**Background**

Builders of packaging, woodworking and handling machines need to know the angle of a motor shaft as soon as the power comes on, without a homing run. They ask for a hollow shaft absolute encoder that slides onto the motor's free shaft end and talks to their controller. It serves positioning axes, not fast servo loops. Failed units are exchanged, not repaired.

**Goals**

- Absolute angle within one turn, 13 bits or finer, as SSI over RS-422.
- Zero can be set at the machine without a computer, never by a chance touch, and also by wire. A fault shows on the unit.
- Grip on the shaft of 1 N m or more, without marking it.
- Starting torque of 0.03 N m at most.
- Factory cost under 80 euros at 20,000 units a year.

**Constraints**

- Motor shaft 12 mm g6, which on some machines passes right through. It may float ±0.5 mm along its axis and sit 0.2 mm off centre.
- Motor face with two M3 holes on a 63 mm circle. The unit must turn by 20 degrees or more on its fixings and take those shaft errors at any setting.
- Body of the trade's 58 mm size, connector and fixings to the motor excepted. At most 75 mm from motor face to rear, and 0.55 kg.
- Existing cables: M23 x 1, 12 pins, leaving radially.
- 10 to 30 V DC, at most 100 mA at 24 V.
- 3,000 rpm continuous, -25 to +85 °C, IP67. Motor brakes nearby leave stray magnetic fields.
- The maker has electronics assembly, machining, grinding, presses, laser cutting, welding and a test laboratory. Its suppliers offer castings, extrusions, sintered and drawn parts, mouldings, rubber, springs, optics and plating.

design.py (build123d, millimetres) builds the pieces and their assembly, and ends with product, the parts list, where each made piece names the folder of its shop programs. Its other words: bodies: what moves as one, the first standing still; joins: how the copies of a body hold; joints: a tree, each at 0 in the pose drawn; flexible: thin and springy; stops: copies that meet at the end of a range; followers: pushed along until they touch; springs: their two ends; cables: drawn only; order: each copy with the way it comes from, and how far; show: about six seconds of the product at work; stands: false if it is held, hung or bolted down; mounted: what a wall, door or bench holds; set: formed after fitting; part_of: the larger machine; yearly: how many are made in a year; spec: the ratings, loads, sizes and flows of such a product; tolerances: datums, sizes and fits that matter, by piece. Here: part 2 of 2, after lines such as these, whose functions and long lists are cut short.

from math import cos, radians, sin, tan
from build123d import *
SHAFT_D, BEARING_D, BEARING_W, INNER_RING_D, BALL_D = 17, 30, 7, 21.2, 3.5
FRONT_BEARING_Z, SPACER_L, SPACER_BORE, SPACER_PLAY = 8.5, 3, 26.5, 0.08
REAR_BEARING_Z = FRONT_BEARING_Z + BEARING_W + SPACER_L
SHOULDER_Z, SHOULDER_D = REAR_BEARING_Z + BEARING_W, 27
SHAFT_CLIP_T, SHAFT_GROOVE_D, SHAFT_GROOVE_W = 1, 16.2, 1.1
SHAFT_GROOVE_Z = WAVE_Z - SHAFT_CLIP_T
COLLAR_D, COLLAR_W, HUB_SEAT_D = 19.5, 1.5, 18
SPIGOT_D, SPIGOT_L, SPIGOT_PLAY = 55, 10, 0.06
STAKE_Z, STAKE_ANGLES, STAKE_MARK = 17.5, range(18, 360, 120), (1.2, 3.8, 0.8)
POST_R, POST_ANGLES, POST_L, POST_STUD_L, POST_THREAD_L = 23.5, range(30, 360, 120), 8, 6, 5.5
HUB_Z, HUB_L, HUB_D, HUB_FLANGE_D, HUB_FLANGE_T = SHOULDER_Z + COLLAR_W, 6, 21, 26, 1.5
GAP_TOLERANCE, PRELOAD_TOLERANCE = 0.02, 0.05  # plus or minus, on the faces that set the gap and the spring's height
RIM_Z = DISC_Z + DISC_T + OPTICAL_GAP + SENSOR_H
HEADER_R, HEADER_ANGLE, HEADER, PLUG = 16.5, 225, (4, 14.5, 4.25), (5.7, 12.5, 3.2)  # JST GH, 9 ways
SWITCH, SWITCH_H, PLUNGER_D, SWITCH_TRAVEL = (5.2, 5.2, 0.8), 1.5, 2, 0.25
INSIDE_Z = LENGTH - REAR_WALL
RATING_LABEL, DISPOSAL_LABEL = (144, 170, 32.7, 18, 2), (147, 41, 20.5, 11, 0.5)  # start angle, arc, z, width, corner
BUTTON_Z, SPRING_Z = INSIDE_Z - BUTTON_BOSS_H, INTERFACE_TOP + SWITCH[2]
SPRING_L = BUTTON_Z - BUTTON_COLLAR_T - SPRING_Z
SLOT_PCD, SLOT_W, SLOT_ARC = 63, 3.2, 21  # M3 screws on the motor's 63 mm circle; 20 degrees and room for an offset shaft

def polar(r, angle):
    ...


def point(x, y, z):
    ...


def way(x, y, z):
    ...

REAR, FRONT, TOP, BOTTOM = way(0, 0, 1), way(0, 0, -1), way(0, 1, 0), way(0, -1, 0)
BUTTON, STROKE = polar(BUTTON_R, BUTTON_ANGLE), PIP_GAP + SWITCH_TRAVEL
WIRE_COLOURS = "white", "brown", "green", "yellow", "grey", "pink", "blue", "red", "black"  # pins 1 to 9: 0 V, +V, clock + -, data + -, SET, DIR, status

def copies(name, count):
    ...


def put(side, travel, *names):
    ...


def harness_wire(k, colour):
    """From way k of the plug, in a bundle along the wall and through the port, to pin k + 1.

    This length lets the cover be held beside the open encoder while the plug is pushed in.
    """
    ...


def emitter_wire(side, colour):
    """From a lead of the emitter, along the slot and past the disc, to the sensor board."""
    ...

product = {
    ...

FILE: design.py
    "joins": [  # the locking patches on the threads are left out
        ["Bearing inner ring-2", "Hollow shaft-1", "glue"],  # cured against the collar; the front ring stays free to follow the spring
        *[[ring, "Flange-1", "glue"] for ring in copies("Bearing outer ring", 2)],  # cured against the shoulder
        ["Shaft circlip-1", "Hollow shaft-1", "snap"],
        ["Bore circlip-1", "Flange-1", "snap"],
        ["Front seal-1", "Flange-1", "press"],
        ["Rear seal-1", "Housing-1", "press"],
        ["Clamp ring-1", "Hollow shaft-1", "clamp"],
        ["Disc hub-1", "Hollow shaft-1", "glue"],
        ["Code disc-1", "Disc hub-1", "glue"],
        ["Emitter-1", "Flange-1", "glue"],
        *[[part, "Sensor board-1", "solder"] for part in ("Optical sensor-1", "Stack header-1")],
        *[[part, "Interface board-1", "solder"] for part in ("Stack socket-1", "Harness header-1", "Switch body-1")],
        ["Harness plug-1", "Harness header-1", "press"],  # its contacts grip and a latch, not drawn, locks it
        # insert and pins come clipped into the bought receptacle
        ["Connector insert-1", "Connector shell-1", "press"],
        *[[pin, "Connector insert-1", "press"] for pin in copies("Connector pin", 12)],
        ["Light guide-1", "Housing-1", "glue"],
        ["Housing-1", "Flange-1", "stake"],
        *[[label, "Housing-1", "glue"] for label in ("Rating label-1", "Disposal label-1")],
    ],

    # the clamp is drawn tight; the coupling's give (0.5 along the shaft, 0.2 across) and the turn in its slots are no joints
    "joints": [
        {"name": "shaft", "type": "hinge", "on": "stator", "moves": "rotor", "at": point(0, 0, FRONT_BEARING_Z), "axis": REAR},
        {"name": "set zero", "type": "slide", "on": "stator", "moves": "button", "at": point(*BUTTON, INSIDE_Z), "axis": FRONT, "range": [0, STROKE]},
        {"name": "switch", "type": "slide", "on": "stator", "moves": "plunger", "at": point(*BUTTON, INSIDE_Z), "axis": FRONT, "range": [0, SWITCH_TRAVEL]},
    ],
    "springs": [{"copy": "Button spring-1", "from": ["stator", point(*BUTTON, SPRING_Z)], "to": ["button", point(*BUTTON, SPRING_Z + SPRING_L)]}],
    "followers": [{"joint": "switch", "between": ["Switch plunger-1", "Set button-1"], "toward": -1}],
    "stops": [{"joint": "set zero", "at": 0, "between": ["Set button-1", "Housing-1"]},
              {"joint": "switch", "at": SWITCH_TRAVEL, "between": ["Switch plunger-1", "Switch body-1"]}],
    "cables": [*[harness_wire(k, colour) for k, colour in enumerate(WIRE_COLOURS)], emitter_wire(1, "black"), emitter_wire(-1, "red")],
    "order": [
        {"put": ["Flange-1"]},
        put(FRONT, 30, "Bearing inner ring-2", "Bearing outer ring-2"),
        put(FRONT, 25, "Bearing spacer-1"),
        put(FRONT, 20, "Bearing inner ring-1", "Bearing outer ring-1"),
        put(FRONT, 15, "Bore circlip-1"),
        put(REAR, 45, "Hollow shaft-1"),
        put(FRONT, 25, "Wave spring-1"),
        put(FRONT, 25, "Shaft circlip-1"),
        put(FRONT, 20, "Front seal-1"),  # both seals go on greased, over a fitting sleeve
        put(REAR, 15, "Emitter-1"),
        put(REAR, 30, "Disc hub-1"),
        put(REAR, 30, "Code disc-1"),
        {"group": "sensor", "steps": [
            {"put": ["Sensor board-1"]}, put(FRONT, 5, "Optical sensor-1"), put(REAR, 5, "Stack header-1")]},
        put(REAR, 30, "@sensor"),
        put(REAR, 30, *copies("Board post", 3)),
        {"group": "interface", "steps": [
            {"put": ["Interface board-1"]}, put(REAR, 5, "Switch body-1", "Switch plunger-1"), put(REAR, 5, "Harness header-1"),
            put(FRONT, 5, "Stack socket-1")]},
        put(REAR, 25, "@interface"),
        put(REAR, 15, *copies("Board screw", 3)),
        put(REAR, 35, "Housing O-ring-1"),
        {"group": "connector", "steps": [
            {"put": ["Connector shell-1", "Connector insert-1", *copies("Connector pin", 12)]},
            put(TOP, 20, "Connector O-ring-1"), put(BOTTOM, 8, "Face O-ring-1")]},
        {"group": "button", "steps": [{"put": ["Set button-1"]}, put(REAR, 5, "Button O-ring-1"), put(FRONT, 5, "Button spring-1")]},
        {"group": "cover", "steps": [
            {"put": ["Housing-1"]}, put(REAR, 8, "Rear seal-1"), put(FRONT, 45, "@button"), put(FRONT, 45, "Light guide-1"),
            put(TOP, 15, "@connector"), put(TOP, 35, *copies("Connector screw", 4))]},
        put(way(*polar(1, HEADER_ANGLE), 0), 15, "Harness plug-1"),  # in the open, with the wired cover held beside it
        put(REAR, 45, "@cover"),
        put(FRONT, 12, "Clamp ring-1"),  # a wedge in its slit spreads it over the land
        put(TOP, 25, "Clamp screw-1"),
        put(FRONT, 20, "Stator coupling-1"),
        put(TOP, 12, "Coupling screw-1"),
        put(BOTTOM, 12, "Coupling screw-2"),
        put(way(*polar(1, RATING_LABEL[0] + RATING_LABEL[1] / 2), 0), 30, "Rating label-1"),
        put(way(*polar(1, DISPOSAL_LABEL[0] + DISPOSAL_LABEL[1] / 2), 0), 10, "Disposal label-1"),
    ],
    "show": [
        {"move": {"shaft": 720}, "seconds": 2.5, "steady": True},
        {"move": {"set zero": STROKE}, "seconds": 0.5},
        {"light": True, "seconds": 0.5},
        {"move": {"set zero": 0}, "seconds": 0.5},
        {"move": {"shaft": 0}, "seconds": 2},
    ],
    "tolerances": {  # from the rim to the bearings' shoulder, over the collar to the disc's seat; and from the collar to the circlip's groove
        "Flange": {"datums": [[0, POST_R, RIM_Z], [0, SPIGOT_D / 2, STAKE_Z]],
                   "features": [{"at": [0, (SHOULDER_D + BEARING_D) / 4, SHOULDER_Z], "place": GAP_TOLERANCE}]},
        "Hollow shaft": {"datums": [[0, (SHAFT_D + COLLAR_D) / 4, SHOULDER_Z], [0, SHAFT_D / 2, REAR_BEARING_Z]],
                         "features": [{"at": [0, (HUB_SEAT_D + COLLAR_D) / 4, HUB_Z], "place": GAP_TOLERANCE},
                                      {"at": [0, (SHAFT_GROOVE_D + SHAFT_D) / 4, SHAFT_GROOVE_Z], "place": PRELOAD_TOLERANCE}]},
        "Disc hub": {"datums": [[0, HUB_D / 2, 0], [0, HUB_SEAT_D / 2, HUB_L / 2]],
                     "features": [{"at": [0, (HUB_D + HUB_FLANGE_D) / 4, HUB_FLANGE_T], "place": GAP_TOLERANCE}]},
    },
    "stands": False,
    "mounted": ["Stator coupling-1"],
    "part_of": "electric motor",
    "spec": {"volts": 24, "watts": 1, "ip": 67, "grams": 460, "loads": [{"joint": "set zero", "newtons": 10}],
             "mates": [["Connector shell-1", "M23x1"], ["Stator coupling-1", f"PCD {SLOT_PCD}"]]},
}
